**Background**

A small furniture firm sells to people who collect magazines and records, and to shops that display them. They want a white two-door cabinet with a magazine shelf and a small top shelf above it. It stands against a wall in dry, heated rooms.

**Goals**

- Show two 210 x 300 mm magazines side by side, or one 315 mm record sleeve, cover outward and in view from the front and both sides.
- Store magazines 300 mm tall upright on two levels behind the doors, with an inside shelf that can be moved over at least 150 mm.
- Keep the front plain, with no handles. A closed door must present its free edge at least 20 mm out for the fingers, and open at least 90 degrees.
- Carry 20 kg on the cabinet, 12 kg on its floor, 8 kg on the inside shelf, and 4 kg each on the magazine shelf and top shelf, with less than 2 mm of sag.

**Constraints**

- At most 1,600 mm high, 700 mm wide and 450 mm deep; at most 40 kg.
- Sold flat-packed, with no piece longer than 850 mm. The buyer builds it with hand tools and can take it apart to move house.
- Floors up to 5 mm out of level; skirting boards up to 15 mm thick.
- The empty unit must stand by itself with both doors open while it is set up. In use it may be fixed to the wall, and must then withstand a forward pull of 200 N at the top.
- 300 units a year, made in batches, at a factory cost of at most 140 euros each. Processes and suppliers are open.

## Design

**What the loads and the carton ask for**

I size the boards for a quarter more than the brief: 250 N on the cabinet, 150 N on its floor, 100 N on the inside shelf, and 50 N on each upper shelf. The hardest case is the 200 N pull at the top, because the unit is tall and shallow. The 850 mm packing limit rules out any upright running the full height.

**A closed box below, four posts above**

Two levels of 300 mm magazines need about 700 mm inside, so the box is 740 mm high on a 12 mm floor gap. Full-height side panels would be over 1.4 m long and miss the packing limit. Shorter panels standing on the box would fit the carton but hide the covers from the sides. Four steel posts keep the view open.

The posts stand 520 mm apart across the unit. That leaves 488 mm between their 32 mm end discs, enough for two magazines (420 mm). The box is 600 mm wide. Going to the permitted 700 mm would raise shelf sag about 1.6 times, as span cubed, for room the magazines do not need.

**Boards that arrive white**

All boards are melamine-faced MDF, and all but the thin back get 1 mm white ABS edge band. They need no painting, which serves the cost aim. They are cut, bored and grooved on a CNC router, except that the holes in the ends of the sides are bored in a jig; each banded edge is cut 1 mm short.

Most boards are 18 mm. Using 25 mm throughout would bring the unit to about 41 kg, over the limit. The cabinet top is 22 mm, which makes it 1.8 times as stiff as 18 mm, since it also holds the posts. With a modulus of 2,500 MPa, its first sag is 5 × 250 × 564³ / (384 × 2,500 × 335,000) = 0.7 mm. The inside shelf sags 0.5 mm by the same sum.

Top and bottom run over the ends of the sides, so loads bear board on board and not on the fittings. Cams and dowels join them: glue alone could not be undone, and screws through the top would show. A 3 mm back in grooves keeps the box square.

**Doors without handles**

A finger slot would break the plain front. I use a magnetic push latch on each door, with unsprung hinges so that no closing spring works against the latch. The door stands 3.5 mm off the box. Pushing its edge in by 2.1 mm frees the latch and leaves 1.4 mm in hand.

The latch sits 252 mm from the hinge pivot and the free edge 291 mm, so 25 mm of plunger travel brings the edge out 25 × 291 / 252 = 29 mm. The price is a permanent 3.5 mm gap behind each door.

**One sheet that is shelf, ledge and brace**

A board display face would need separate brackets at the posts. Folded 1.5 mm steel makes its own. The face leans back 25 degrees and a 50 mm ledge square to it holds the magazines. Over a rise of 330 mm the face runs back 154 mm; level tabs reaching 28 mm at each end complete the 210 mm between front and rear posts. A 315 mm sleeve at the front of the ledge still clears the top shelf by about 30 mm.

If the front tabs take all the weight and the rear ones only steady the face, each carries (50 + 30) / 2 = 40 N, 12 mm from the disc's edge. On a section modulus of 12 mm³ that is 40 MPa. The side edges fold back 10 mm to stiffen the face.

The sheet is laser-cut, folded on a press brake and powder coated. A press tool at, say, 6,000 euros would add 20 euros to each of the first year's units.

**Posts that clamp the sheet**

Each front post is in two lengths, 346 and 330 mm. A welded M8 stud on the lower one passes through the tab, and turning the upper one clamps the tab between two discs. Rear posts are single 676 mm lengths, with the rear tabs clamped under the top shelf. Both stacks come to 677.5 mm.

The tube is 28 x 1.2 mm mild steel. A 20 mm tube of that wall has a 17.6 mm bore, too small for the M8 weld nut at 18.2 mm across its corners. Each end is a laser-cut 32 x 3 mm disc, with 2 mm of land for the weld. Tubes are sawn, welded in a centring jig and powder coated.

**Staying upright**

The unit weighs about 32 kg: 34.5 litres of board at 750 kg/m³ is 26 kg, steel 5 kg, fittings 1 kg. Its centre of mass lies about 149 mm behind the front feet, which I set only 18 mm from the box's front edge. That gives 32 × 9.81 × 0.149 = 47 N m. Opening both doors moves 6 kg forward by up to 142 mm and leaves 38 N m, so it stands. But 38 / 1.45 = 26 N at the top then tips it, so it must be fixed to the wall.

Two steel brackets sit under the cabinet top and reach the wall through notches in the back. At 200 N each takes (200 × 1.4475 − 38) / 0.712 / 2 = 177 N. Bending in the leg is 177 × 17 / 16.7 = 180 MPa, below the 235 MPa yield of mild steel. Spare holes set the box 20 mm off a skirting board.

**Bought parts**

Hinges, latches, cams, dowels, shelf supports, levelling feet, brackets, weld nuts, studs and bolts are all catalogue items, so no moulds are needed.

**Order of assembly**

1. The factory welds and coats the posts, bands the boards, glues dowels into the sides and fits the foot nuts.
2. The buyer fits feet and cam bolts to the bottom, stands the sides on it and locks the lower cams.
3. The back slides down its grooves; the top, with latches and brackets fitted, closes the box.
4. Rear posts and lower front posts are bolted from inside, through wide washers.
5. The magazine shelf goes on, then the upper posts, then the top shelf with its four bolts.
6. Inside shelf and doors follow; the feet are levelled and the brackets screwed to the wall.

**Check against the brief**

- Display: met. Two magazines or one sleeve fit between the posts, with open sides.
- Two levels of 300 mm: met with the shelf at its middle setting, 354 mm below and 311 mm above, under the latches.
- Shelf adjustment: met, 192 mm in seven positions.
- Plain front, edge out 20 mm, opening 90 degrees: met, with no handles, 29 mm and 105 degrees.
- Loads and sag: the boards come to 0.7 mm at most by hand calculation, within 2 mm when new. That is under 250 N; the brief's 20 kg gives 0.55 mm. Under lasting load MDF can creep to about three times that, 1.6 mm, still within 2 mm; to be confirmed by a long-term load test. The magazine face is estimated at 0.8 mm under 5 kg; to be tested.
- Size: met, 1,447.5 x 600 x 401.5 mm, or 1,455.5 mm high with the feet out 8 mm and 421.5 mm deep when set off a skirting board.
- Mass: met, about 32 kg.
- Packing: met; the longest pieces are the 740 mm doors.
- Hand tools, taking apart: met; the glued dowels stay dry in top and bottom.
- Floor 5 mm out, skirting 15 mm: met, 8 mm and 20 mm.
- Standing empty with doors open: met, with 38 N m in hand.
- 200 N pull when fixed: to be tested. The bracket legs stay below yield by calculation, but the post feet are the weak spot. There is no diagonal below the magazine shelf. If the posts act as plain cantilevers, each foot sees 50 × 0.676 = 34 N m, and its bolt about 34 / 0.016 = 2,100 N, bearing on MDF. If the test crushes the board or loosens the posts, wider foot plates or a brace below the magazine shelf must be added before release.
- Cost: not costed. Ready-faced board, folded sheet, stock tube and catalogue fittings serve it, but parts and labour have yet to be priced against the 140 euros before release.

design.py (build123d, millimetres) builds the pieces and their assembly, and ends with product, the parts list, where each made piece names the folder of its shop programs. Its other words: bodies: what moves as one, the first standing still; joins: how the copies of a body hold; joints: a tree, each at 0 in the pose drawn; holds_by: the pair that keeps a setting, or hand, or load; followers: pushed along until they touch; order: each copy with the way it comes from, and how far; show: about six seconds of the product at work; comes_out: pulls right out; carries: the load of its use; yearly: how many are made in a year; spec: the ratings, loads, sizes and flows of such a product.

FILE: design.py
"""Two-door cabinet with a magazine shelf and a top shelf on four posts."""
from math import cos, degrees, radians, sin, tan

from build123d import *

# x = 0 is the middle, y = 0 the front edge of the box, z = 0 the floor.

# Box of white melamine-faced board; its sizes count the ABS edge band
WIDTH, DEPTH, HEIGHT = 600, 380, 740
BOARD, TOP_T = 18, 22
BAND, BAND_R = 1, 0.5
FLOOR_GAP = 12
SIDE_H = HEIGHT - BOARD - TOP_T
INNER_X = WIDTH / 2 - BOARD
SIDE_X = WIDTH / 2 - BOARD / 2
FLOOR_Z = FLOOR_GAP + BOARD
MIDDLE_Z = FLOOR_Z + SIDE_H / 2
CEILING_Z = FLOOR_Z + SIDE_H
TOP_Z = CEILING_Z + TOP_T

# White-faced back panel in grooves
BACK_T, BACK_Y, BACK_PLAY = 3, 371, 0.5
GROOVE_W, GROOVE_DEPTH = 3.3, 6
GROOVE_L = 2 * (INNER_X + GROOVE_DEPTH) + GROOVE_W
BACK_W = 2 * (INNER_X + GROOVE_DEPTH) - BACK_PLAY
BACK_H = SIDE_H + 2 * GROOVE_DEPTH - BACK_PLAY

# Anti-tip brackets under the top, which reach the wall through notches in the back
BRACKET_X, BRACKET_W, BRACKET_T, BRACKET_L, BRACKET_H = 200, 25, 2, 80, 28
BRACKET_HOLES = (30, 50, 70)  # from the wall; the last two set the box off a skirting board
WALL_HOLE, WALL_HOLE_DROP = 5.5, 18  # for a 5 mm wall screw, driven from inside the box
NOTCH_W, NOTCH_DEPTH, NOTCH_R = 30, 36, 8

# Corner joints: 15 mm cams on 34 mm bolts, each with an 8 x 30 dowel
PITCH, SETBACK = 32, 37  # System 32
CAM_BORE, CAM_DEPTH, CAM_FROM_END, CAM_TURN = 15, 13.5, 34, 95
CAM_D = CAM_BORE - 0.2
CAM_YS = (50, DEPTH - 50)
CAM_BOLT_PILOT, CAM_BOLT_BORE, CAM_BOLT_REACH = 5, 8, 30
DOWEL_D, DOWEL_L, DOWEL_OUT, DOWEL_HOLE = 8, 30, 11, 8.1
DOWEL_YS = (CAM_YS[0] + PITCH, CAM_YS[1] - PITCH)
FACE_DEPTH, EDGE_DEPTH = 12, 20

# Inner shelf on supports with 5 mm pins, whose pegs keep it from sliding out
PIN_D, PIN_DEPTH, PIN_STEPS, PIN_LEDGE = 5, 10, 3, 4.5
PIN_YS = (SETBACK, SETBACK + 9 * PITCH)
PEG_D, PEG_H, PEG_OUT, PEG_HOLE, PEG_DEPTH = 4, 5, 10, 5, 7
INNER_W, INNER_D, INNER_Y = 2 * INNER_X - 5, 355, 10

# Levelling feet in screw-on M6 tee nuts
FOOT_X, FOOT_YS = 255, (18, DEPTH - 25)  # well forward, against tipping with open doors
FOOT_H, FOOT_STUD = 10, 15
NUT_HOLE, NUT_DEPTH, NUT_H, NUT_T = 8.5, 15, 10, 1.5
NUT_SCREW_R, NUT_PILOT = 8.75, 2  # for 3 x 16 screws

# Doors
DOOR_GAP, DOOR_REVEAL = 3, 1
DOOR_CLEAR = 3.5  # behind the door: room for the push that frees its latch
DOOR_W = WIDTH / 2 - DOOR_REVEAL - DOOR_GAP / 2
DOOR_Z = FLOOR_GAP + HEIGHT / 2

# Unsprung full-overlay hinges with 35 mm cups
HINGE_RISE, HINGE_OPEN = 8.5 * PITCH, 105
HINGE_ZS = (MIDDLE_Z - HINGE_RISE, MIDDLE_Z + HINGE_RISE)
CUP_D, CUP_DEPTH, CUP_IN = 35, 12.5, 4.5  # CUP_IN: its middle from the side's inner face
CUP_SCREWS, CUP_SCREW_IN = 48, CUP_IN + 6
PLATE_IN, ARM_IN = SETBACK + DOOR_CLEAR, 39.5  # from the door's back; the arm's slot takes up the difference
ARM_SCREW_IN, ARM_H = PLATE_IN + 12, 12
PIVOT_IN_DOOR, PIVOT_OUT = 8.6, 10.2
PILOT_D, PILOT_DEPTH = 2.5, 15  # for 3.5 x 16 screws

# Magnetic push latches under the top
LATCH_X, LATCH_AXIS, LATCH_OUT = 40, 8, 2.5
LATCH_SCREWS, LATCH_SCREW_IN, LATCH_FLANGE = 29, 24, 2.5
LATCH_PRESS, LATCH_TRAVEL = 1.8, 25
DOOR_PRESS = degrees(LATCH_PRESS / (INNER_X + PIVOT_OUT - LATCH_X))  # the inward swing that frees the latch
STRIKE_D, STRIKE_T, STRIKE_PILOT, STRIKE_DEPTH = 15, 1, 1.8, 12
LATCH_Y = LATCH_OUT + STRIKE_T - DOOR_CLEAR
LATCH_Z = CEILING_Z - LATCH_AXIS

# Top shelf, flush with the back
SHELF_D = 280
SHELF_Y = DEPTH - SHELF_D

# Posts: a disc is welded on each end of the tube, and counts in its length
POST_D, POST_X, POST_IN = 28, 260, 35
FRONT_Y, REAR_Y = SHELF_Y + POST_IN, DEPTH - POST_IN
LOWER_L, UPPER_L = 346, 330
REAR_L = LOWER_L + UPPER_L
FLANGE_D, FLANGE_T = 32, 3
POST_WALL = 1.2
THREAD, THREAD_PITCH, BOLT_HOLE = 8, 1.25, 9  # M8
WELD_NUT_W, WELD_NUT_H = 14, 6.5  # DIN 928, behind the disc
LOWER_BOLT_L, TOP_BOLT_L, JOINT_BOLT_L, WASHER_T = 40, 30, 20, 1.5
HEAD_BORE, HEAD_DEPTH = 20, 3.5  # sunk heads in the top shelf

# Magazine shelf, along the middle of the sheet; the slope is measured from the front tabs' fold
SHEET, BEND_R, LEAN = 1.5, 1.5, 25
FOLD_Y = 163
SLOPE_L = UPPER_L / cos(radians(LEAN))
FACE_TOP, LEDGE_DROP, LEDGE_L = SLOPE_L - 6, 5, 50
RETURN_D, RETURN_FROM = 10, 10  # the face's side edges are folded back
RETURN_RELIEF = 5  # a slot under each return keeps the corner from tearing
TAB_W, RELIEF_W, RELIEF_END, CORNER_R = FLANGE_D, 3, 7, 6
TAB_HOLE = 10  # wide, for the scatter of two bends
JOINT_Z = TOP_Z + LOWER_L
SHELF_Z = JOINT_Z + SHEET + UPPER_L + BOARD

# Length, width and thickness of the boards as banded
BOTTOM_SIZE, TOP_SIZE, SIDE_SIZE = (WIDTH, DEPTH, BOARD), (WIDTH, DEPTH, TOP_T), (SIDE_H, DEPTH, BOARD)
DOOR_SIZE, INNER_SIZE, SHELF_SIZE = (HEIGHT, DOOR_W, BOARD), (INNER_W, INNER_D, BOARD), (WIDTH, SHELF_D, BOARD)

# Hole patterns. Each board lies with its bored face on z = 0, its length along x and a long edge on y = 0.
BOTH = (-1, 1)
CAM_BOLT_HOLES = [(s * SIDE_X, y) for s in BOTH for y in CAM_YS]
DOWEL_HOLES = [(s * SIDE_X, y) for s in BOTH for y in DOWEL_YS]
FOOT_HOLES = [(s * FOOT_X, y) for s in BOTH for y in FOOT_YS]
NUT_SCREW_HOLES = [(x + NUT_SCREW_R * cos(radians(a)), y + NUT_SCREW_R * sin(radians(a))) for x, y in FOOT_HOLES for a in (60, 180, 300)]
POST_HOLES = [(s * POST_X, y) for y in (FRONT_Y, REAR_Y) for s in BOTH]
SHELF_HOLES = [(x, y - SHELF_Y) for x, y in POST_HOLES]
LATCH_HOLES = [(s * LATCH_X + k * LATCH_SCREWS / 2, LATCH_Y + LATCH_SCREW_IN) for s in BOTH for k in BOTH]
BRACKET_PILOTS = [(s * BRACKET_X, DEPTH - y) for s in BOTH for y in BRACKET_HOLES[:2]]
NOTCH_YS = [BACK_W / 2 + s * BRACKET_X for s in BOTH]
PEG_HOLES = [(s * (INNER_X - PEG_OUT), y - INNER_Y) for s in BOTH for y in PIN_YS]
CAM_HOLES = [(s * (SIDE_H / 2 - CAM_FROM_END), y) for s in BOTH for y in CAM_YS]
PLATE_HOLES = [(s * HINGE_RISE + k * PITCH / 2, SETBACK) for s in BOTH for k in BOTH]
PIN_HOLES = [(k * PITCH, y) for y in PIN_YS for k in range(-PIN_STEPS, PIN_STEPS + 1)]

UP = (Align.CENTER, Align.CENTER, Align.MIN)
DOWN = (Align.CENTER, Align.CENTER, Align.MAX)


def door_edge(hand):
    """x of a door's left edge; hand is -1 for the left door and 1 for the right."""
    return hand * (DOOR_GAP + DOOR_W) / 2 - DOOR_W / 2


def door_holes(hand):
    """Places of the hinge cups, of their screws and of the strike's screw."""
    def spot(x, z):
        return z - DOOR_Z, hand * x - door_edge(hand)
    cups = [spot(INNER_X - CUP_IN, z) for z in HINGE_ZS]
    screws = [spot(INNER_X - CUP_SCREW_IN, z + k * CUP_SCREWS / 2) for z in HINGE_ZS for k in BOTH]
    return cups, screws, [spot(LATCH_X, LATCH_Z)]


# ---- Boards

def board(length, width, thickness, end_band=BAND):
    """A board, cut short of its finished size by the bands."""
    with BuildPart() as blank:
        with Locations((0, width / 2)):
            Box(length - 2 * end_band, width - 2 * BAND, thickness, align=DOWN)
    return blank.part


def make_band(length, height):
    """Edge band, as trimmed flush and rounded after gluing; its outer face lies on y = 0."""
    with BuildPart() as band:
        Box(length, BAND, height, align=(Align.CENTER, Align.MIN, Align.MAX))
        fillet(band.edges().group_by(Axis.Y)[0], BAND_R)
    return band.part


def end_board(size):
    """What top and bottom share: holes for cam bolts and dowels, and a stopped groove for the back."""
    with BuildPart() as panel:
        add(board(*size))
        with Locations(*CAM_BOLT_HOLES):
            Hole(CAM_BOLT_PILOT / 2, FACE_DEPTH)
        with Locations(*DOWEL_HOLES):
            Hole(DOWEL_HOLE / 2, FACE_DEPTH)
        with BuildSketch(), Locations((0, BACK_Y)):
            SlotOverall(GROOVE_L, GROOVE_W)
        extrude(amount=-GROOVE_DEPTH, mode=Mode.SUBTRACT)
    return panel.part


def make_cabinet_bottom():
    with BuildPart() as bottom:
        add(end_board(BOTTOM_SIZE))
        with Locations((0, 0, -BOARD)):
            with Locations(*FOOT_HOLES):
                Hole(NUT_HOLE / 2, NUT_DEPTH)
            with Locations(*NUT_SCREW_HOLES):
                Hole(NUT_PILOT / 2, PILOT_DEPTH)
    return bottom.part


def make_cabinet_top():
    with BuildPart() as top:
        add(end_board(TOP_SIZE))
        with Locations(*POST_HOLES):
            Hole(BOLT_HOLE / 2)
        with Locations(*LATCH_HOLES, *BRACKET_PILOTS):
            Hole(PILOT_D / 2, PILOT_DEPTH)
    return top.part


def make_side_panel():
    """Both ends are alike, so that it serves left and right."""
    with BuildPart() as side:
        add(board(*SIDE_SIZE, end_band=0))
        with Locations(*CAM_HOLES):
            Hole(CAM_BORE / 2, CAM_DEPTH)
        with Locations(*PLATE_HOLES):
            Hole(PILOT_D / 2, PILOT_DEPTH)
        with Locations(*PIN_HOLES):
            Hole(PIN_D / 2, PIN_DEPTH)
        with Locations(*[Plane.YZ.offset(s * SIDE_H / 2) for s in BOTH]):
            with Locations(*[(y, -BOARD / 2) for y in CAM_YS]):
                Hole(CAM_BOLT_BORE / 2, CAM_BOLT_REACH)
            with Locations(*[(y, -BOARD / 2) for y in DOWEL_YS]):
                Hole(DOWEL_HOLE / 2, EDGE_DEPTH)
        with BuildSketch(), Locations((0, BACK_Y)):
            Rectangle(SIDE_H, GROOVE_W)
        extrude(amount=-GROOVE_DEPTH, mode=Mode.SUBTRACT)
    return side.part


def door(hand):
    cups, screws, strike = door_holes(hand)
    with BuildPart() as leaf:
        add(board(*DOOR_SIZE))
        with Locations(*cups):
            Hole(CUP_D / 2, CUP_DEPTH)
        with Locations(*screws):
            Hole(PILOT_D / 2, PILOT_DEPTH)
        with Locations(*strike):
            Hole(STRIKE_PILOT / 2, STRIKE_DEPTH)
    return leaf.part


def make_left_door():
    return door(-1)


def make_right_door():
    return door(1)


def make_inner_shelf():
    with BuildPart() as shelf:
        add(board(*INNER_SIZE, end_band=0))
        with Locations(*PEG_HOLES):
            Hole(PEG_HOLE / 2, PEG_DEPTH)
    return shelf.part


def make_top_shelf():
    with BuildPart() as shelf:
        add(board(*SHELF_SIZE))
        with Locations(*SHELF_HOLES):
            CounterBoreHole(BOLT_HOLE / 2, HEAD_BORE / 2, HEAD_DEPTH)
    return shelf.part


def make_back_panel():
    with BuildPart() as back:
        Box(BACK_H, BACK_W, BACK_T, align=(Align.CENTER, Align.MIN, Align.MAX))
        with BuildSketch(), Locations(*[(BACK_H / 2, y) for y in NOTCH_YS]):
            RectangleRounded(2 * NOTCH_DEPTH, NOTCH_W, NOTCH_R)
        extrude(amount=-BACK_T, mode=Mode.SUBTRACT)
    return back.part


# ---- Steel pieces

def tube(post_length):
    with BuildPart() as post:
        with BuildSketch():
            Circle(POST_D / 2)
            Circle(POST_D / 2 - POST_WALL, mode=Mode.SUBTRACT)
        extrude(amount=post_length - 2 * FLANGE_T)
    return post.part


def make_lower_post():
    return tube(LOWER_L)


def make_upper_post():
    return tube(UPPER_L)


def make_rear_post():
    return tube(REAR_L)


def make_post_end():
    """The disc that closes a tube; its bearing face lies on z = 0."""
    with BuildPart() as end:
        Cylinder(FLANGE_D / 2, FLANGE_T, align=UP)
        Hole(BOLT_HOLE / 2)
    return end.part


def make_magazine_shelf():
    """One folded sheet. The origin lies in the fold of the front tabs."""
    slope = Plane.XY.rotated((90 - LEAN, 0, 0))
    up, out = Vector(sin(radians(LEAN)), cos(radians(LEAN))), Vector(-cos(radians(LEAN)), sin(radians(LEAN)))
    corner, side, back = -LEDGE_DROP * up, (WIDTH - SHEET) / 2, RETURN_D - SHEET / 2
    front_eye, rear_eye = (FRONT_Y - FOLD_Y, 0), (REAR_Y - FOLD_Y, UPPER_L)
    with BuildPart() as shelf:
        with BuildSketch(Plane.YZ):  # display face and ledge
            with BuildLine():
                FilletPolyline(FACE_TOP * up, corner, corner + LEDGE_L * out, radius=BEND_R + SHEET / 2)
            trace(line_width=SHEET)
        extrude(amount=WIDTH / 2, both=True)
        with BuildSketch(slope):  # notches round the front posts, ending in relief slots
            with Locations(*[(s * POST_X, -LEDGE_DROP) for s in BOTH]):
                Rectangle(TAB_W, 2 * (LEDGE_DROP + RELIEF_END) - RELIEF_W)
                with GridLocations(TAB_W + RELIEF_W, 0, 2, 1):
                    SlotOverall(2 * (LEDGE_DROP + RELIEF_END), RELIEF_W, rotation=90)
            with Locations(*[(s * WIDTH / 2, RETURN_FROM) for s in BOTH]):  # room for the side returns, and their reliefs
                Rectangle(2 * (SHEET + BEND_R), SLOPE_L, align=(Align.CENTER, Align.MIN))
                SlotOverall(2 * RETURN_RELIEF, RELIEF_W, align=(Align.CENTER, Align.MAX))
        extrude(amount=LEDGE_L, both=True, mode=Mode.SUBTRACT)
        with BuildSketch(Plane(slope.y_dir * RETURN_FROM, x_dir=(1, 0, 0), z_dir=slope.y_dir)):  # side returns
            with BuildLine():
                FilletPolyline((-side, back), (-side, 0), (side, 0), (side, back), radius=BEND_R + SHEET / 2)
            trace(line_width=SHEET)
        extrude(amount=FACE_TOP - RETURN_FROM)
        across = shelf.edges().filter_by(lambda e: abs(e.length - SHEET) < 0.01)
        fillet(across.group_by(Axis.Y)[0] + across.filter_by(Axis.X), CORNER_R)
        with BuildSketch(*[Plane.YZ.offset(s * POST_X) for s in BOTH]):  # level tabs
            with BuildLine():
                FilletPolyline(front_eye, (0, 0), (UPPER_L * tan(radians(LEAN)), UPPER_L), rear_eye, radius=BEND_R + SHEET / 2)
            trace(line_width=SHEET)
        extrude(amount=TAB_W / 2, both=True)
        with Locations(*[(s * POST_X, y, z) for s in BOTH for y, z in (front_eye, rear_eye)]):
            Cylinder(TAB_W / 2, SHEET)
            Hole(TAB_HOLE / 2, SHEET)
    return shelf.part


# ---- Bought fittings, drawn by their outer and mounting sizes

def make_hinge_plate():
    with BuildPart() as plate:
        with BuildSketch(), Locations((PLATE_IN, 0)):
            SlotOverall(PITCH + 14, 14, rotation=90)
            Rectangle(38, 16)
        extrude(amount=2)
        with Locations(*[(PLATE_IN, k * PITCH / 2, 2) for k in BOTH]):
            CounterSinkHole(2.1, 3.6, counter_sink_angle=90)
        with Locations((PLATE_IN, 0)):  # rail for the arm
            Box(38, 9, ARM_H - 2, align=UP)
        with Locations((ARM_SCREW_IN, 0)):
            Hole(2)
    return plate.part


def make_hinge_arm():
    """It slides along the plate's rail, under the head of the arm screw."""
    neck = 11 - PIVOT_OUT
    with BuildPart() as arm:
        with Locations((ARM_IN - 3, 0, ARM_H)):
            Box(46, 13, ARM_H - 2, align=DOWN)
        fillet(arm.edges().filter_by(Axis.X).group_by(Axis.Z)[-1], 1.5)
        with Locations((ARM_IN, 0)):
            Box(42, 9.1, ARM_H - 2, align=UP, mode=Mode.SUBTRACT)
        with BuildSketch(), Locations((ARM_IN + 20, 0)):  # open slot, for setting the depth
            SlotCenterToCenter(20, 4.2)
        extrude(amount=ARM_H, mode=Mode.SUBTRACT)
        with Locations((ARM_IN - 17, 0, ARM_H)):  # screw for the side setting
            Cylinder(3.2, 1.6)
            Box(5, 1, 1.6, mode=Mode.SUBTRACT)
        with BuildSketch(Plane.XZ):  # cranked neck
            Polygon((-PIVOT_IN_DOOR - 2.1, neck), (3, neck), (ARM_IN - 25, 5), (ARM_IN - 25, ARM_H),
                    (5, neck + 5), (-PIVOT_IN_DOOR - 2.1, neck + 5), align=None)
            with Locations((-PIVOT_IN_DOOR - 1.35, 6 - PIVOT_OUT)):
                Rectangle(1.5, 12)
            with Locations((-PIVOT_IN_DOOR, -PIVOT_OUT)):
                Circle(1.5)
                Circle(1.03, mode=Mode.SUBTRACT)
        extrude(amount=3.8, both=True)
    return arm.part


def make_hinge_cup():
    with BuildPart() as cup:
        with BuildSketch(Plane.YZ):  # flange
            with Locations((0, CUP_IN)):
                Circle(CUP_D / 2 + 1.2)
            with Locations((0, CUP_SCREW_IN)):
                SlotOverall(62, 13)
                with GridLocations(CUP_SCREWS, 0, 2, 1):
                    Circle(2.1, mode=Mode.SUBTRACT)
        extrude(amount=1.2)
        with Locations(Location((0, 0, CUP_IN), (0, -90, 0))):
            Cylinder(CUP_D / 2 - 0.25, CUP_DEPTH - 1, align=UP)
            Hole(CUP_D / 2 - 0.8, CUP_DEPTH - 1.5)
        with Locations((-PIVOT_IN_DOOR, 0, -PIVOT_OUT)):
            Cylinder(1, 14.8, rotation=(90, 0, 0))
    return cup.part


def make_latch_holder():
    with BuildPart() as holder:
        with BuildSketch(Plane.YZ), Locations((0, LATCH_AXIS)):
            Circle(LATCH_AXIS)
            Rectangle(2 * LATCH_AXIS, LATCH_AXIS, align=(Align.CENTER, Align.MAX))
        extrude(amount=-66)
        with BuildSketch(), Locations((-LATCH_SCREW_IN, 0)):  # flange with setting slots
            RectangleRounded(24, 40, 4)
            with GridLocations(0, LATCH_SCREWS, 1, 2):
                SlotOverall(7, 4, mode=Mode.SUBTRACT)
        extrude(amount=LATCH_FLANGE)
        with Locations(Location((0, 0, LATCH_AXIS), (0, 90, 0))):
            Hole(4.35, 64)
    return holder.part


def make_latch_plunger():
    with BuildPart() as plunger:
        with Locations(Location((LATCH_OUT, 0, LATCH_AXIS), (0, 90, 0))):
            Cylinder(4.25, LATCH_TRAVEL + 14, align=DOWN)
        chamfer(plunger.edges().sort_by(Axis.X)[-1], 0.4)
    return plunger.part


def make_strike():
    with BuildPart() as strike:
        Cylinder(STRIKE_D / 2, STRIKE_T, align=DOWN)
        CounterSinkHole(1.6, 2.7, counter_sink_angle=90)
    return strike.part


def turned(*outline):
    """A solid of revolution about z from its (radius, z) corners."""
    with BuildPart() as solid:
        with BuildSketch(Plane.XZ):
            Polygon(*outline, align=None)
        revolve(axis=Axis.Z)
    return solid.part


def make_cam_bolt():
    with BuildPart() as bolt:
        add(turned((0, -11), (2.2, -11), (3.1, -10), (3.1, 0), (3.75, 0), (3.75, 1.5), (3, 1.5), (3, 24.9), (2, 25.9), (2, 29.9),
                   (3.4, 30.4), (3.4, 31.6), (2.6, 32.4), (0, 32.4)))
        with Locations((0, 0, 32.4)), PolarLocations(0, 2, angular_range=180):  # cross recess
            Box(4, 1, 3.6, mode=Mode.SUBTRACT)
    return bolt.part


def make_cam():
    with BuildPart() as cam:
        Cylinder(CAM_D / 2, 13, align=DOWN)
        with Locations((1.1, 0, -13)):  # off-centre track that draws the bolt's head in
            Hole(5, 10)
        with BuildSketch(Plane.XZ), Locations((3, -BOARD / 2)):  # slot for the bolt's neck
            Rectangle(CAM_D / 2, 4.6, align=(Align.MIN, Align.CENTER))
        revolve(axis=Axis.Z, revolution_arc=200, mode=Mode.SUBTRACT)
        with BuildSketch(Plane.YZ), Locations((0, -13)):  # mouth, open below
            SlotCenterToCenter(8, 7.4, rotation=90)
        extrude(amount=CAM_D, mode=Mode.SUBTRACT)
        with PolarLocations(0, 2, angular_range=180):  # cross slot
            Box(7.5, 1.3, 4.4, mode=Mode.SUBTRACT)
    return cam.part


def make_dowel():
    with BuildPart() as dowel:
        Cylinder(DOWEL_D / 2, DOWEL_L)
        chamfer(dowel.edges().filter_by(GeomType.CIRCLE), 1)
    return dowel.part


def make_shelf_pin():
    with BuildPart() as pin:
        with BuildSketch(Plane.YZ), Locations((PIN_LEDGE, 0)):  # ledge, and a back plate that the shelf's end traps
            Polygon((8, 0), (8, 2), (0, 2), (0, 14), (-2, 14), (-2, 2), (-14, 2), (-14, 0), align=None)
        extrude(amount=6, both=True)
        with BuildSketch(Plane.YZ), Locations((PIN_LEDGE, 0)):  # rib
            Polygon((-2, 2), (-2, 12.6), (-12.6, 2), align=None)
        extrude(amount=1, both=True)
        with Locations(Location((0, PIN_LEDGE, PEG_OUT), (-90, 0, 0))):
            Cylinder(PEG_D / 2, PEG_H, align=UP)
        Cylinder(PIN_D / 2, 8, align=DOWN)
        chamfer(pin.edges().sort_by(Axis.Z)[0], 0.5)
    return pin.part


def make_tee_nut():
    with BuildPart() as nut:
        Cylinder(12.5, NUT_T, align=UP)
        with Locations((0, 0, NUT_T)):
            Cylinder(4, NUT_H, align=DOWN)
            with PolarLocations(NUT_SCREW_R, 3):
                CounterSinkHole(1.75, 2.7, depth=NUT_T, counter_sink_angle=90)
        Hole(3)
    return nut.part


def make_levelling_foot():
    with BuildPart() as foot:
        add(turned((0, -FOOT_H), (10, -FOOT_H), (10, -7), (8, -5), (3, -5),
                   (3, FOOT_STUD - 0.6), (2.4, FOOT_STUD), (0, FOOT_STUD)))
        with BuildSketch():
            RegularPolygon(6, 6, major_radius=False)
        extrude(amount=-5)
    return foot.part

def connector_bolt(length):
    with BuildPart() as bolt:
        add(turned((0, -length), (3.25, -length), (4, 0.75 - length), (4, -2), (3.55, -2), (3.55, 0),
                   (9.5, 0), (9.5, 1.8), (6.9, 3.3), (0, 3.3)))
        with BuildSketch(Plane.XY.offset(3.3)):
            RegularPolygon(2.5, 6, major_radius=False)
        extrude(amount=-3.1, mode=Mode.SUBTRACT)
    return bolt.part


def make_post_bolt():
    return connector_bolt(LOWER_BOLT_L)


def make_shelf_bolt():
    return connector_bolt(TOP_BOLT_L)


def make_washer():
    return turned((4.2, 0), (15, 0), (15, WASHER_T), (4.2, WASHER_T))


def make_joint_bolt():
    """Its head is welded behind the top disc of a lower post, so that it stands out as a stud."""
    return turned((0, -JOINT_BOLT_L), (3.4, -JOINT_BOLT_L), (4, 0.6 - JOINT_BOLT_L), (4, 0), (8, 0), (8, 3.5), (0, 3.5))


def make_weld_nut():
    with BuildPart() as nut:
        Box(WELD_NUT_W, WELD_NUT_W, WELD_NUT_H, align=UP)
        chamfer(nut.edges().filter_by(Axis.Z), 1.2)
        Hole(THREAD / 2)
    return nut.part


def make_wall_bracket():
    """It lies on the board at z = 0, and on the wall at y = 0."""
    middle = BRACKET_T / 2
    with BuildPart() as bracket:
        with BuildSketch(Plane.YZ):
            with BuildLine():
                FilletPolyline((-BRACKET_L, middle), (-middle, middle), (-middle, BRACKET_H), radius=BRACKET_T + middle)
            trace(line_width=BRACKET_T)
        extrude(amount=BRACKET_W / 2, both=True)
        with Locations(*[(0, -y) for y in BRACKET_HOLES]):
            Hole(2)
        with Locations(Location((0, 0, WALL_HOLE_DROP), (90, 0, 0))):
            Hole(WALL_HOLE / 2)
    return bracket.part


def wood_screw(d, length):
    return turned((0, -length), (0.15, -length), (d / 2, 1.2 * d - length), (d / 2, -d / 2), (d, 0), (0, 0))


def make_hinge_screw():
    return wood_screw(3.5, 16)


def make_nut_screw():
    return wood_screw(3, 16)


def make_strike_screw():
    return wood_screw(2.5, 12)


def make_arm_screw():
    return turned((0, -8), (1.55, -8), (2, -7.5), (2, 0), (4, 0), (4, 1.4), (2.45, 3.1), (0, 3.1))


def make_pan_screw():
    return turned((0, -16), (0.35, -16), (1.75, -13.2), (1.75, 0), (3.3, 0), (3.3, 1.7), (2.25, 2.9), (0, 2.9))


# ---- Places of the boards and fittings

def place(origin, z_dir, x_dir=None):
    return Plane(origin=origin, x_dir=x_dir, z_dir=z_dir).location


def edge_bands(places, length, width, thickness):
    band = make_band(length, thickness)
    return [at * Pos(0, y) * Rot(0, 0, turn) * band for at in places for y, turn in ((0, 0), (width, 180))]


def end_bands(places, length, width, thickness):
    band = make_band(width - 2 * BAND, thickness)
    return [at * Pos(s * length / 2, width / 2) * Rot(0, 0, s * 90) * band for at in places for s in BOTH]


FLIP = Rot(0, 180, 0)
BOTTOM_AT = Pos(0, 0, FLOOR_Z)
TOP_AT = Pos(0, 0, CEILING_Z) * FLIP
INNER_AT = Pos(0, INNER_Y, MIDDLE_Z + PIN_LEDGE) * FLIP
SHELF_AT = Pos(0, SHELF_Y, SHELF_Z)
SIDES_AT = [Location((s * INNER_X, 0, MIDDLE_Z), (0, -90 * s, 0)) for s in BOTH]
DOORS_AT = [place((door_edge(s), -DOOR_CLEAR, DOOR_Z), (0, 1, 0), (0, 0, 1)) for s in BOTH]
HINGES_AT = [place((s * INNER_X, -DOOR_CLEAR, z), (-s, 0, 0), (0, 1, 0)) for s in BOTH for z in HINGE_ZS]
LATCHES_AT = [place((s * LATCH_X, LATCH_Y, CEILING_Z), (0, 0, -1), (0, -1, 0)) for s in BOTH]
STRIKES_AT = [place((s * LATCH_X, STRIKE_T - DOOR_CLEAR, LATCH_Z), (0, 1, 0)) for s in BOTH]
CAMS_AT = [place((s * INNER_X, y, MIDDLE_Z + k * (SIDE_H / 2 - CAM_FROM_END)), (-s, 0, 0), (0, 0, k))
           for k in BOTH for s in BOTH for y in CAM_YS]
LOWER_AT = [Pos(s * POST_X, FRONT_Y, TOP_Z) for s in BOTH]
UPPER_AT = [Pos(s * POST_X, FRONT_Y, JOINT_Z + SHEET) for s in BOTH]
REAR_AT = [Pos(s * POST_X, REAR_Y, TOP_Z) for s in BOTH]
POSTS = [(at, length) for places, length in ((LOWER_AT, LOWER_L), (UPPER_AT, UPPER_L), (REAR_AT, REAR_L)) for at in places]
ENDS_AT = [at * seat for at, length in POSTS for seat in (Pos(), Pos(0, 0, length) * FLIP)]
STUD_ENDS = [1, 3]  # the tops of the lower posts; all other ends have a nut
NUT_ENDS = [n for n in range(len(ENDS_AT)) if n not in STUD_ENDS]

if __name__ == "__main__":
    side, end, cam, cam_bolt, dowel = make_side_panel(), make_post_end(), make_cam(), make_cam_bolt(), make_dowel()
    arm, cup, hinge_screw = make_hinge_arm(), make_hinge_cup(), make_hinge_screw()
    assembly = Compound(children=[
        BOTTOM_AT * make_cabinet_bottom(),  # Cabinet bottom-1
        TOP_AT * make_cabinet_top(),  # Cabinet top-1
        *[at * side for at in SIDES_AT],  # Side panel
        place((-BACK_W / 2, BACK_Y + BACK_T / 2, MIDDLE_Z), (0, 1, 0), (0, 0, 1)) * make_back_panel(),  # Back panel-1
        INNER_AT * make_inner_shelf(),  # Inner shelf-1
        DOORS_AT[0] * make_left_door(),  # Left door-1
        DOORS_AT[1] * make_right_door(),  # Right door-1
        SHELF_AT * make_top_shelf(),  # Top shelf-1
        *edge_bands([BOTTOM_AT], *BOTTOM_SIZE),  # Bottom edge band
        *end_bands([BOTTOM_AT], *BOTTOM_SIZE),  # Bottom end band
        *edge_bands([TOP_AT], *TOP_SIZE),  # Top edge band
        *end_bands([TOP_AT], *TOP_SIZE),  # Top end band
        *edge_bands(DOORS_AT, *DOOR_SIZE),  # Door edge band
        *end_bands(DOORS_AT, *DOOR_SIZE),  # Door end band
        *edge_bands([SHELF_AT], *SHELF_SIZE),  # Shelf edge band
        *end_bands([SHELF_AT], *SHELF_SIZE),  # Shelf end band
        *edge_bands(SIDES_AT, *SIDE_SIZE),  # Side edge band
        *edge_bands([INNER_AT], *INNER_SIZE),  # Inner edge band
        Pos(0, FOLD_Y, JOINT_Z + SHEET / 2) * make_magazine_shelf(),  # Magazine shelf-1
        *[at * Pos(0, 0, FLANGE_T) * make_lower_post() for at in LOWER_AT],  # Lower post
        *[at * Pos(0, 0, FLANGE_T) * make_upper_post() for at in UPPER_AT],  # Upper post
        *[at * Pos(0, 0, FLANGE_T) * make_rear_post() for at in REAR_AT],  # Rear post
        *[at * end for at in ENDS_AT],  # Post end
        *[ENDS_AT[n] * Pos(0, 0, FLANGE_T) * make_weld_nut() for n in NUT_ENDS],  # Weld nut
        *[ENDS_AT[n] * Pos(0, 0, FLANGE_T) * make_joint_bolt() for n in STUD_ENDS],  # Joint bolt
        *[TOP_AT * Pos(x, y) * make_washer() for x, y in POST_HOLES],  # Washer
        *[TOP_AT * Pos(x, y, WASHER_T) * make_post_bolt() for x, y in POST_HOLES],  # Post bolt
        *[Pos(x, y, SHELF_Z - HEAD_DEPTH) * make_shelf_bolt() for x, y in POST_HOLES],  # Shelf bolt
        *[at * Pos(x, y) * cam_bolt for at in (BOTTOM_AT, TOP_AT) for x, y in CAM_BOLT_HOLES],  # Cam bolt
        *[at * Rot(0, 0, -CAM_TURN) * cam for at in CAMS_AT],  # Cam
        *[Pos(s * SIDE_X, y, MIDDLE_Z + k * (SIDE_H / 2 + DOWEL_OUT - DOWEL_L / 2)) * dowel for s in BOTH for k in BOTH for y in DOWEL_YS],  # Dowel
        *[place((s * INNER_X, y, MIDDLE_Z), (-s, 0, 0), (0, -s, 0)) * make_shelf_pin() for s in BOTH for y in PIN_YS],  # Shelf pin
        *[Pos(x, y, FLOOR_GAP) * FLIP * make_tee_nut() for x, y in FOOT_HOLES],  # Tee nut
        *[Pos(x, y, FLOOR_GAP - NUT_T - 0.3) * FLIP * make_nut_screw() for x, y in NUT_SCREW_HOLES],  # Nut screw
        *[Pos(x, y, FOOT_H) * make_levelling_foot() for x, y in FOOT_HOLES],  # Levelling foot
        *[at * make_hinge_plate() for at in HINGES_AT],  # Hinge plate
        *[at * Pos(ARM_SCREW_IN, 0, ARM_H) * make_arm_screw() for at in HINGES_AT],  # Arm screw
        *[at * arm for at in HINGES_AT],  # Hinge arm
        *[at * cup for at in HINGES_AT],  # Hinge cup
        *[at * Pos(PLATE_IN, k * PITCH / 2, 1.9) * hinge_screw for at in HINGES_AT for k in BOTH],  # Plate screw
        *[at * place((2.6, k * CUP_SCREWS / 2, CUP_SCREW_IN), (1, 0, 0)) * hinge_screw for at in HINGES_AT for k in BOTH],  # Cup screw
        *[at * make_latch_holder() for at in LATCHES_AT],  # Latch holder
        *[at * make_latch_plunger() for at in LATCHES_AT],  # Latch plunger
        *[TOP_AT * Pos(x, y, LATCH_FLANGE) * make_pan_screw() for x, y in LATCH_HOLES],  # Latch screw
        *[at * make_strike() for at in STRIKES_AT],  # Strike
        *[at * Pos(0, 0, -0.2) * make_strike_screw() for at in STRIKES_AT],  # Strike screw
        *[TOP_AT * Pos(s * BRACKET_X, DEPTH) * make_wall_bracket() for s in BOTH],  # Wall bracket
        *[TOP_AT * Pos(x, y, BRACKET_T) * make_pan_screw() for x, y in BRACKET_PILOTS],  # Bracket screw
    ])


# ---- The product

def copies(name, first, last):
    return [f"{name}-{n}" for n in range(first, last + 1)]


def put(names, way, travel):
    return {"put": names, "from": way, "travel": travel}


def made(name, material, finish="white paint"):
    return {"folder": name.lower().replace(" ", "_"), "material": material, "finish": finish}


def bought(name, material, finish, grams, *threads):
    return {"bought": name, "material": material, "finish": finish, "grams": grams, "threads": list(threads)}


def bought_band(length, height):
    return bought(f"ABS edge band {height} x {BAND} off the roll, white, {length:g} long", "ABS", "white plastic", round(length * height * BAND / 950))


def band_copies(kind, n=1, parts=("edge", "end")):
    return [name for part in parts for name in copies(f"{kind} {part} band", 2 * n - 1, 2 * n)]


def thread(male, d, pitch, start, stop):
    return {"male": male, "d": d, "pitch": pitch, "from": [0, 0, start], "to": [0, 0, stop]}


ABOVE, BELOW, FRONT, BEHIND = [0, 0, 1], [0, 0, -1], [0, -1, 0], [0, 1, 0]
TUBES = copies("Lower post", 1, 2) + copies("Upper post", 1, 2) + copies("Rear post", 1, 2)
DOORS = [(1, -1, "left"), (2, 1, "right")]
END_FITTINGS = dict(zip(NUT_ENDS + STUD_ENDS, copies("Weld nut", 1, 10) + copies("Joint bolt", 1, 2)))
BAND_SIZES = {"Bottom": BOTTOM_SIZE, "Top": TOP_SIZE, "Door": DOOR_SIZE, "Shelf": SHELF_SIZE, "Side": SIDE_SIZE, "Inner": INNER_SIZE}
BANDED = {"Cabinet bottom-1": (BOTTOM_AT, band_copies("Bottom")), "Cabinet top-1": (TOP_AT, band_copies("Top")),
          "Top shelf-1": (SHELF_AT, band_copies("Shelf")), "Inner shelf-1": (INNER_AT, band_copies("Inner", 1, ["edge"])),
          **{f"Side panel-{n}": (at, band_copies("Side", n, ["edge"])) for n, at in enumerate(SIDES_AT, 1)},
          **{f"{name.title()} door-1": (DOORS_AT[n - 1], band_copies("Door", n)) for n, hand, name in DOORS}}
HINGE = "slide-on concealed cup hinge 35 mm, full overlay, unsprung, 105 deg"
LATCH = "screw-on magnetic push latch 66 x 40, 25 mm travel"


def banding(name):
    """A board gets its bands, with hot melt."""
    at, bands = BANDED[name]
    face = Plane(at)
    return [{"put": [name]}, *[put([band], list(way), 5) for band, way in zip(bands, (-face.y_dir, face.y_dir, -face.x_dir, face.x_dir))]]


def side_steps(n):
    """Side n gets its dowels, and is stood on the bottom."""
    return [{"group": f"side {n}", "steps": [*banding(f"Side panel-{n}"), put(copies("Dowel", 4 * n - 3, 4 * n - 2), BELOW, 25),
                                             put(copies("Dowel", 4 * n - 1, 4 * n), ABOVE, 25)]},
            put([f"@side {n}"], ABOVE, 40)]


def end_steps(k, way):
    """Disc k gets its nut or stud, and is welded on the tube."""
    inward = [-v for v in way]
    return [{"group": f"end {k}", "steps": [{"put": [f"Post end-{k}"]}, put([END_FITTINGS[k - 1]], inward, 25)]}, put([f"@end {k}"], way, 15)]


def post_steps(n):
    """Post n is welded up and powder coated as one, and is put in its place."""
    return [{"group": f"post {n}", "steps": [{"put": [TUBES[n - 1]]}, *end_steps(2 * n - 1, BELOW), *end_steps(2 * n, ABOVE)]},
            put([f"@post {n}"], ABOVE, 40)]


def cam_step(n):
    """Cam n is turned tight on its bolt's head; the wedge's friction holds it."""
    seat = Plane(CAMS_AT[n - 1])
    return {**put([f"Cam-{n}"], list(seat.z_dir), 20), "turn": {"at": list(seat.origin), "axis": list(seat.z_dir), "angle": CAM_TURN}}


def door_steps(n, hand, name):
    """Plates go on the side; the door, with its hinges, slides onto them."""
    inward = [-hand, 0, 0]
    hinges = [put([f"Hinge cup-{k}", f"Hinge arm-{k}"], BEHIND, 20) for k in (2 * n - 1, 2 * n)]
    return [put(copies("Hinge plate", 2 * n - 1, 2 * n), inward, 10),
            put(copies("Plate screw", 4 * n - 3, 4 * n) + copies("Arm screw", 2 * n - 1, 2 * n), inward, 20),
            {"group": f"{name} door", "steps": [
                *banding(f"{name.title()} door-1"), *hinges, put(copies("Cup screw", 4 * n - 3, 4 * n), BEHIND, 20),
                put([f"Strike-{n}"], BEHIND, 10), put([f"Strike screw-{n}"], BEHIND, 15)]},
            put([f"@{name} door"], FRONT, 80)]


product = {
    "name": "Two-door cabinet with magazine shelf",
    "yearly": 300,
    "pieces": {
        **{name: made(name, "MDF", "white plastic") for name in ("Cabinet bottom", "Cabinet top", "Side panel", "Back panel", "Inner shelf",
                                                                 "Left door", "Right door", "Top shelf")},
        **{f"{kind} edge band": bought_band(length, height) for kind, (length, width, height) in BAND_SIZES.items()},
        **{f"{kind} end band": bought_band(width - 2 * BAND, height) for kind, (length, width, height) in BAND_SIZES.items()
           if kind not in ("Side", "Inner")},
        **{name: made(name, "mild steel S235") for name in ("Lower post", "Upper post", "Rear post", "Post end", "Magazine shelf")},
        "Weld nut": bought("square weld nut M8, DIN 928, unplated", "mild steel S235", "steel", 7,
                           thread(False, THREAD, THREAD_PITCH, 0, WELD_NUT_H)),
        "Joint bolt": bought("projection weld stud M8 x 20, flat head 16, unplated", "mild steel S235", "steel", 13,
                             thread(True, THREAD, THREAD_PITCH, -JOINT_BOLT_L, 0)),
        "Washer": bought("large or penny washer M8, 30 x 1.5, zinc steel", "mild steel", "zinc steel", 7.7),
        "Post bolt": bought("furniture connector bolt M8 x 40, 5 mm hex socket, zinc steel", "zinc steel", "zinc steel", 18.4,
                            thread(True, THREAD, THREAD_PITCH, -LOWER_BOLT_L, -2)),
        "Shelf bolt": bought("furniture connector bolt M8 x 30, 5 mm hex socket, white head", "zinc steel", "white paint", 15,
                             thread(True, THREAD, THREAD_PITCH, -TOP_BOLT_L, -2)),
        "Cam bolt": bought("cam connector bolt 34, wood thread, 5 mm hole, for 15 mm cam", "zinc steel", "zinc steel", 8.7,
                           thread(True, 6.2, -2.2, -11, 0)),
        "Cam": bought("cabinet cam fitting 15 x 13, board 18, for bolt 24 or 34, zinc", "zinc", "zinc", 7.9),
        "Dowel": bought("wood dowel 8 x 30, beech, fluted", "beech", "beech", 1),
        "Shelf pin": bought("angle shelf support with upstand and locating peg, 5 mm pin, 20 kg", "zamak", "nickel", 7),
        "Tee nut": bought("screw-on tee nut M6 x 10, flange 25, steel", "mild steel", "zinc steel", 6.7,
                          thread(False, 6, 1, NUT_T - NUT_H, NUT_T)),
        "Nut screw": {"bought": "WOOD 3x16"},
        "Levelling foot": bought("levelling foot, steel stud M6 x 15 in a fixed plastic base 20, 40 kg", "zinc steel", "black plastic", 6,
                                 thread(True, 6, 1, 0, FOOT_STUD)),
        # Plate and arm screw are sold with the hinge, and listed apart to be fitted first
        "Hinge plate": bought("slide-on cross mounting plate for a cup hinge, screws 32 apart", "mild steel", "nickel-plated steel", 16,
                              {"male": False, "d": 4, "pitch": 0.7, "from": [ARM_SCREW_IN, 0, 0], "to": [ARM_SCREW_IN, 0, ARM_H - 2]}),
        "Arm screw": {"bought": "ISO7045 M4x8"},
        "Hinge arm": bought(HINGE, "mild steel", "nickel-plated steel", 30),
        "Hinge cup": bought(HINGE, "mild steel", "nickel-plated steel", 19),
        "Plate screw": {"bought": "WOOD 3.5x16"},
        "Cup screw": {"bought": "WOOD 3.5x16"},
        "Latch holder": bought(LATCH, "abs", "grey plastic", 13.2),
        "Latch plunger": bought(LATCH, "pom", "white plastic", 3.9),
        "Latch screw": {"bought": "TAPPING 3.5x16"},
        # The strike is sold with the latch, and listed apart since it goes with the door
        "Strike": bought("steel strike plate 15 x 1 for a magnet", "zinc steel", "zinc steel", 1.3),
        "Strike screw": {"bought": "WOOD 2.5x12"},
        # Each bracket's wall screw and plug are fitted where the unit is set up
        "Wall bracket": bought("furniture anti-tip bracket 80 x 28 x 25, packed with wall screw 5 x 50 and plug", "mild steel", "zinc steel", 40),
        "Bracket screw": {"bought": "TAPPING 3.5x16"},
    },
    "bodies": {
        "cabinet": ["Cabinet bottom-1"],
        **{f"{name} door": [f"{name.title()} door-1", f"Strike-{n}", f"Strike screw-{n}", *copies("Hinge cup", 2 * n - 1, 2 * n),
                            *copies("Cup screw", 4 * n - 3, 4 * n), *band_copies("Door", n)] for n, hand, name in DOORS},
        **{f"{name} plunger": [f"Latch plunger-{n}"] for n, hand, name in DOORS},
        **{f"foot {n}": [f"Levelling foot-{n}"] for n in range(1, 5)},
    },
    "joins": [
        *[[name, f"Post end-{n + 1}", "weld"] for n, name in END_FITTINGS.items()],  # projection welds
        *[[f"Post end-{n + 1}", TUBES[n // 2], "weld"] for n in range(12)],  # a 1 mm TIG fillet all round, in a centring jig
        *[[band, name, "glue"] for name, (at, bands) in BANDED.items() for band in bands],
        *[[f"Dowel-{n + 1}", f"Side panel-{n // 4 + 1}", "glue"] for n in range(8)],  # dry in top and bottom, to knock down
        *[["Inner shelf-1", pin, "rests"] for pin in copies("Shelf pin", 1, 4)],
    ],
    "joints": [
        *[{"name": f"{name} door", "type": "hinge", "on": "cabinet", "moves": f"{name} door",
           "at": [hand * (INNER_X + PIVOT_OUT), -DOOR_CLEAR - PIVOT_IN_DOOR, DOOR_Z], "axis": [0, 0, hand],
           "range": [-DOOR_PRESS, HINGE_OPEN], "holds_by": [f"Latch plunger-{n}", f"Strike-{n}"]} for n, hand, name in DOORS],
        *[{"name": f"{name} plunger", "type": "slide", "on": "cabinet", "moves": f"{name} plunger",
           "at": [hand * LATCH_X, LATCH_Y, LATCH_Z], "axis": FRONT, "range": [-LATCH_PRESS, LATCH_TRAVEL]} for n, hand, name in DOORS],
        # The first 8 turns level the cabinet, and its weight keeps them set; after that the foot screws out
        *[{"name": f"foot {n}", "type": "screw", "on": "cabinet", "moves": f"foot {n}", "at": [x, y, FOOT_H], "axis": BELOW,
           "pitch": 1, "range": [0, 360 * FOOT_STUD], "comes_out": True} for n, (x, y) in enumerate(FOOT_HOLES, 1)],
    ],
    # The plunger follows the door throughout; the notch that parks it at 0 lies inside the latch
    "followers": [{"joint": f"{name} plunger", "between": [f"Latch plunger-{n}", f"Strike-{n}"], "toward": 1} for n, hand, name in DOORS],
    "order": [
        *banding("Cabinet bottom-1"),
        put(copies("Tee nut", 1, 4), BELOW, 15),
        put(copies("Nut screw", 1, 12), BELOW, 20),
        put(copies("Levelling foot", 1, 4), BELOW, 20),
        put(copies("Cam bolt", 1, 4), ABOVE, 15),
        *[step for n in (1, 2) for step in side_steps(n)],
        *[cam_step(n) for n in range(1, 5)],
        put(["Back panel-1"], ABOVE, BACK_H),
        {"group": "top", "steps": [
            *banding("Cabinet top-1"),
            put(copies("Cam bolt", 5, 8), BELOW, 15),
            *[put([f"Latch holder-{n}", f"Latch plunger-{n}"], BELOW, 10) for n in (1, 2)],
            put(copies("Wall bracket", 1, 2), BELOW, 10),
            put(copies("Latch screw", 1, 4) + copies("Bracket screw", 1, 4), BELOW, 20)]},
        put(["@top"], ABOVE, 40),
        *[cam_step(n) for n in range(5, 9)],
        *[step for n in (1, 2, 5, 6) for step in post_steps(n)],
        put(copies("Washer", 1, 4), BELOW, 10),
        put(copies("Post bolt", 1, 4), BELOW, 45),
        put(["Magazine shelf-1"], ABOVE, 30),
        *[step for n in (3, 4) for step in post_steps(n)],
        {"group": "top shelf", "steps": banding("Top shelf-1")},
        put(["@top shelf"], ABOVE, 20),
        put(copies("Shelf bolt", 1, 4), ABOVE, 35),
        *[put(copies("Shelf pin", 2 * n - 1, 2 * n), [-hand, 0, 0], 10) for n, hand, name in DOORS],
        {"group": "inner shelf", "steps": banding("Inner shelf-1")},
        {"put": ["@inner shelf"], "path": [[0, 0, 10], [0, -DEPTH, 0]]},
        *[step for entry in DOORS for step in door_steps(*entry)],
    ],

    "show": [
        {"move": {"left door": -DOOR_PRESS}, "seconds": 0.3},
        {"move": {"left door": 6}, "seconds": 0.4},
        {"move": {"left door": HINGE_OPEN}, "seconds": 1.1},
        {"move": {"right door": -DOOR_PRESS}, "seconds": 0.3},
        {"move": {"right door": 6}, "seconds": 0.4},
        {"move": {"right door": HINGE_OPEN}, "seconds": 1.5},
        {"move": {"left door": -DOOR_PRESS, "right door": -DOOR_PRESS}, "seconds": 1.7},
        {"move": {"left door": 0, "right door": 0}, "seconds": 0.3},
    ],
    # The feet carry these loads; the wall brackets only keep the unit from being pulled over
    "carries": [{"on": ["Cabinet top-1"], "newtons": 250}, {"on": ["Cabinet bottom-1"], "newtons": 150}, {"on": ["Inner shelf-1"], "newtons": 100},
                {"on": ["Magazine shelf-1"], "newtons": 50}, {"on": ["Top shelf-1"], "newtons": 50}],
    "spec": {"size": [WIDTH, DEPTH + DOOR_CLEAR + BOARD, SHELF_Z]},
}
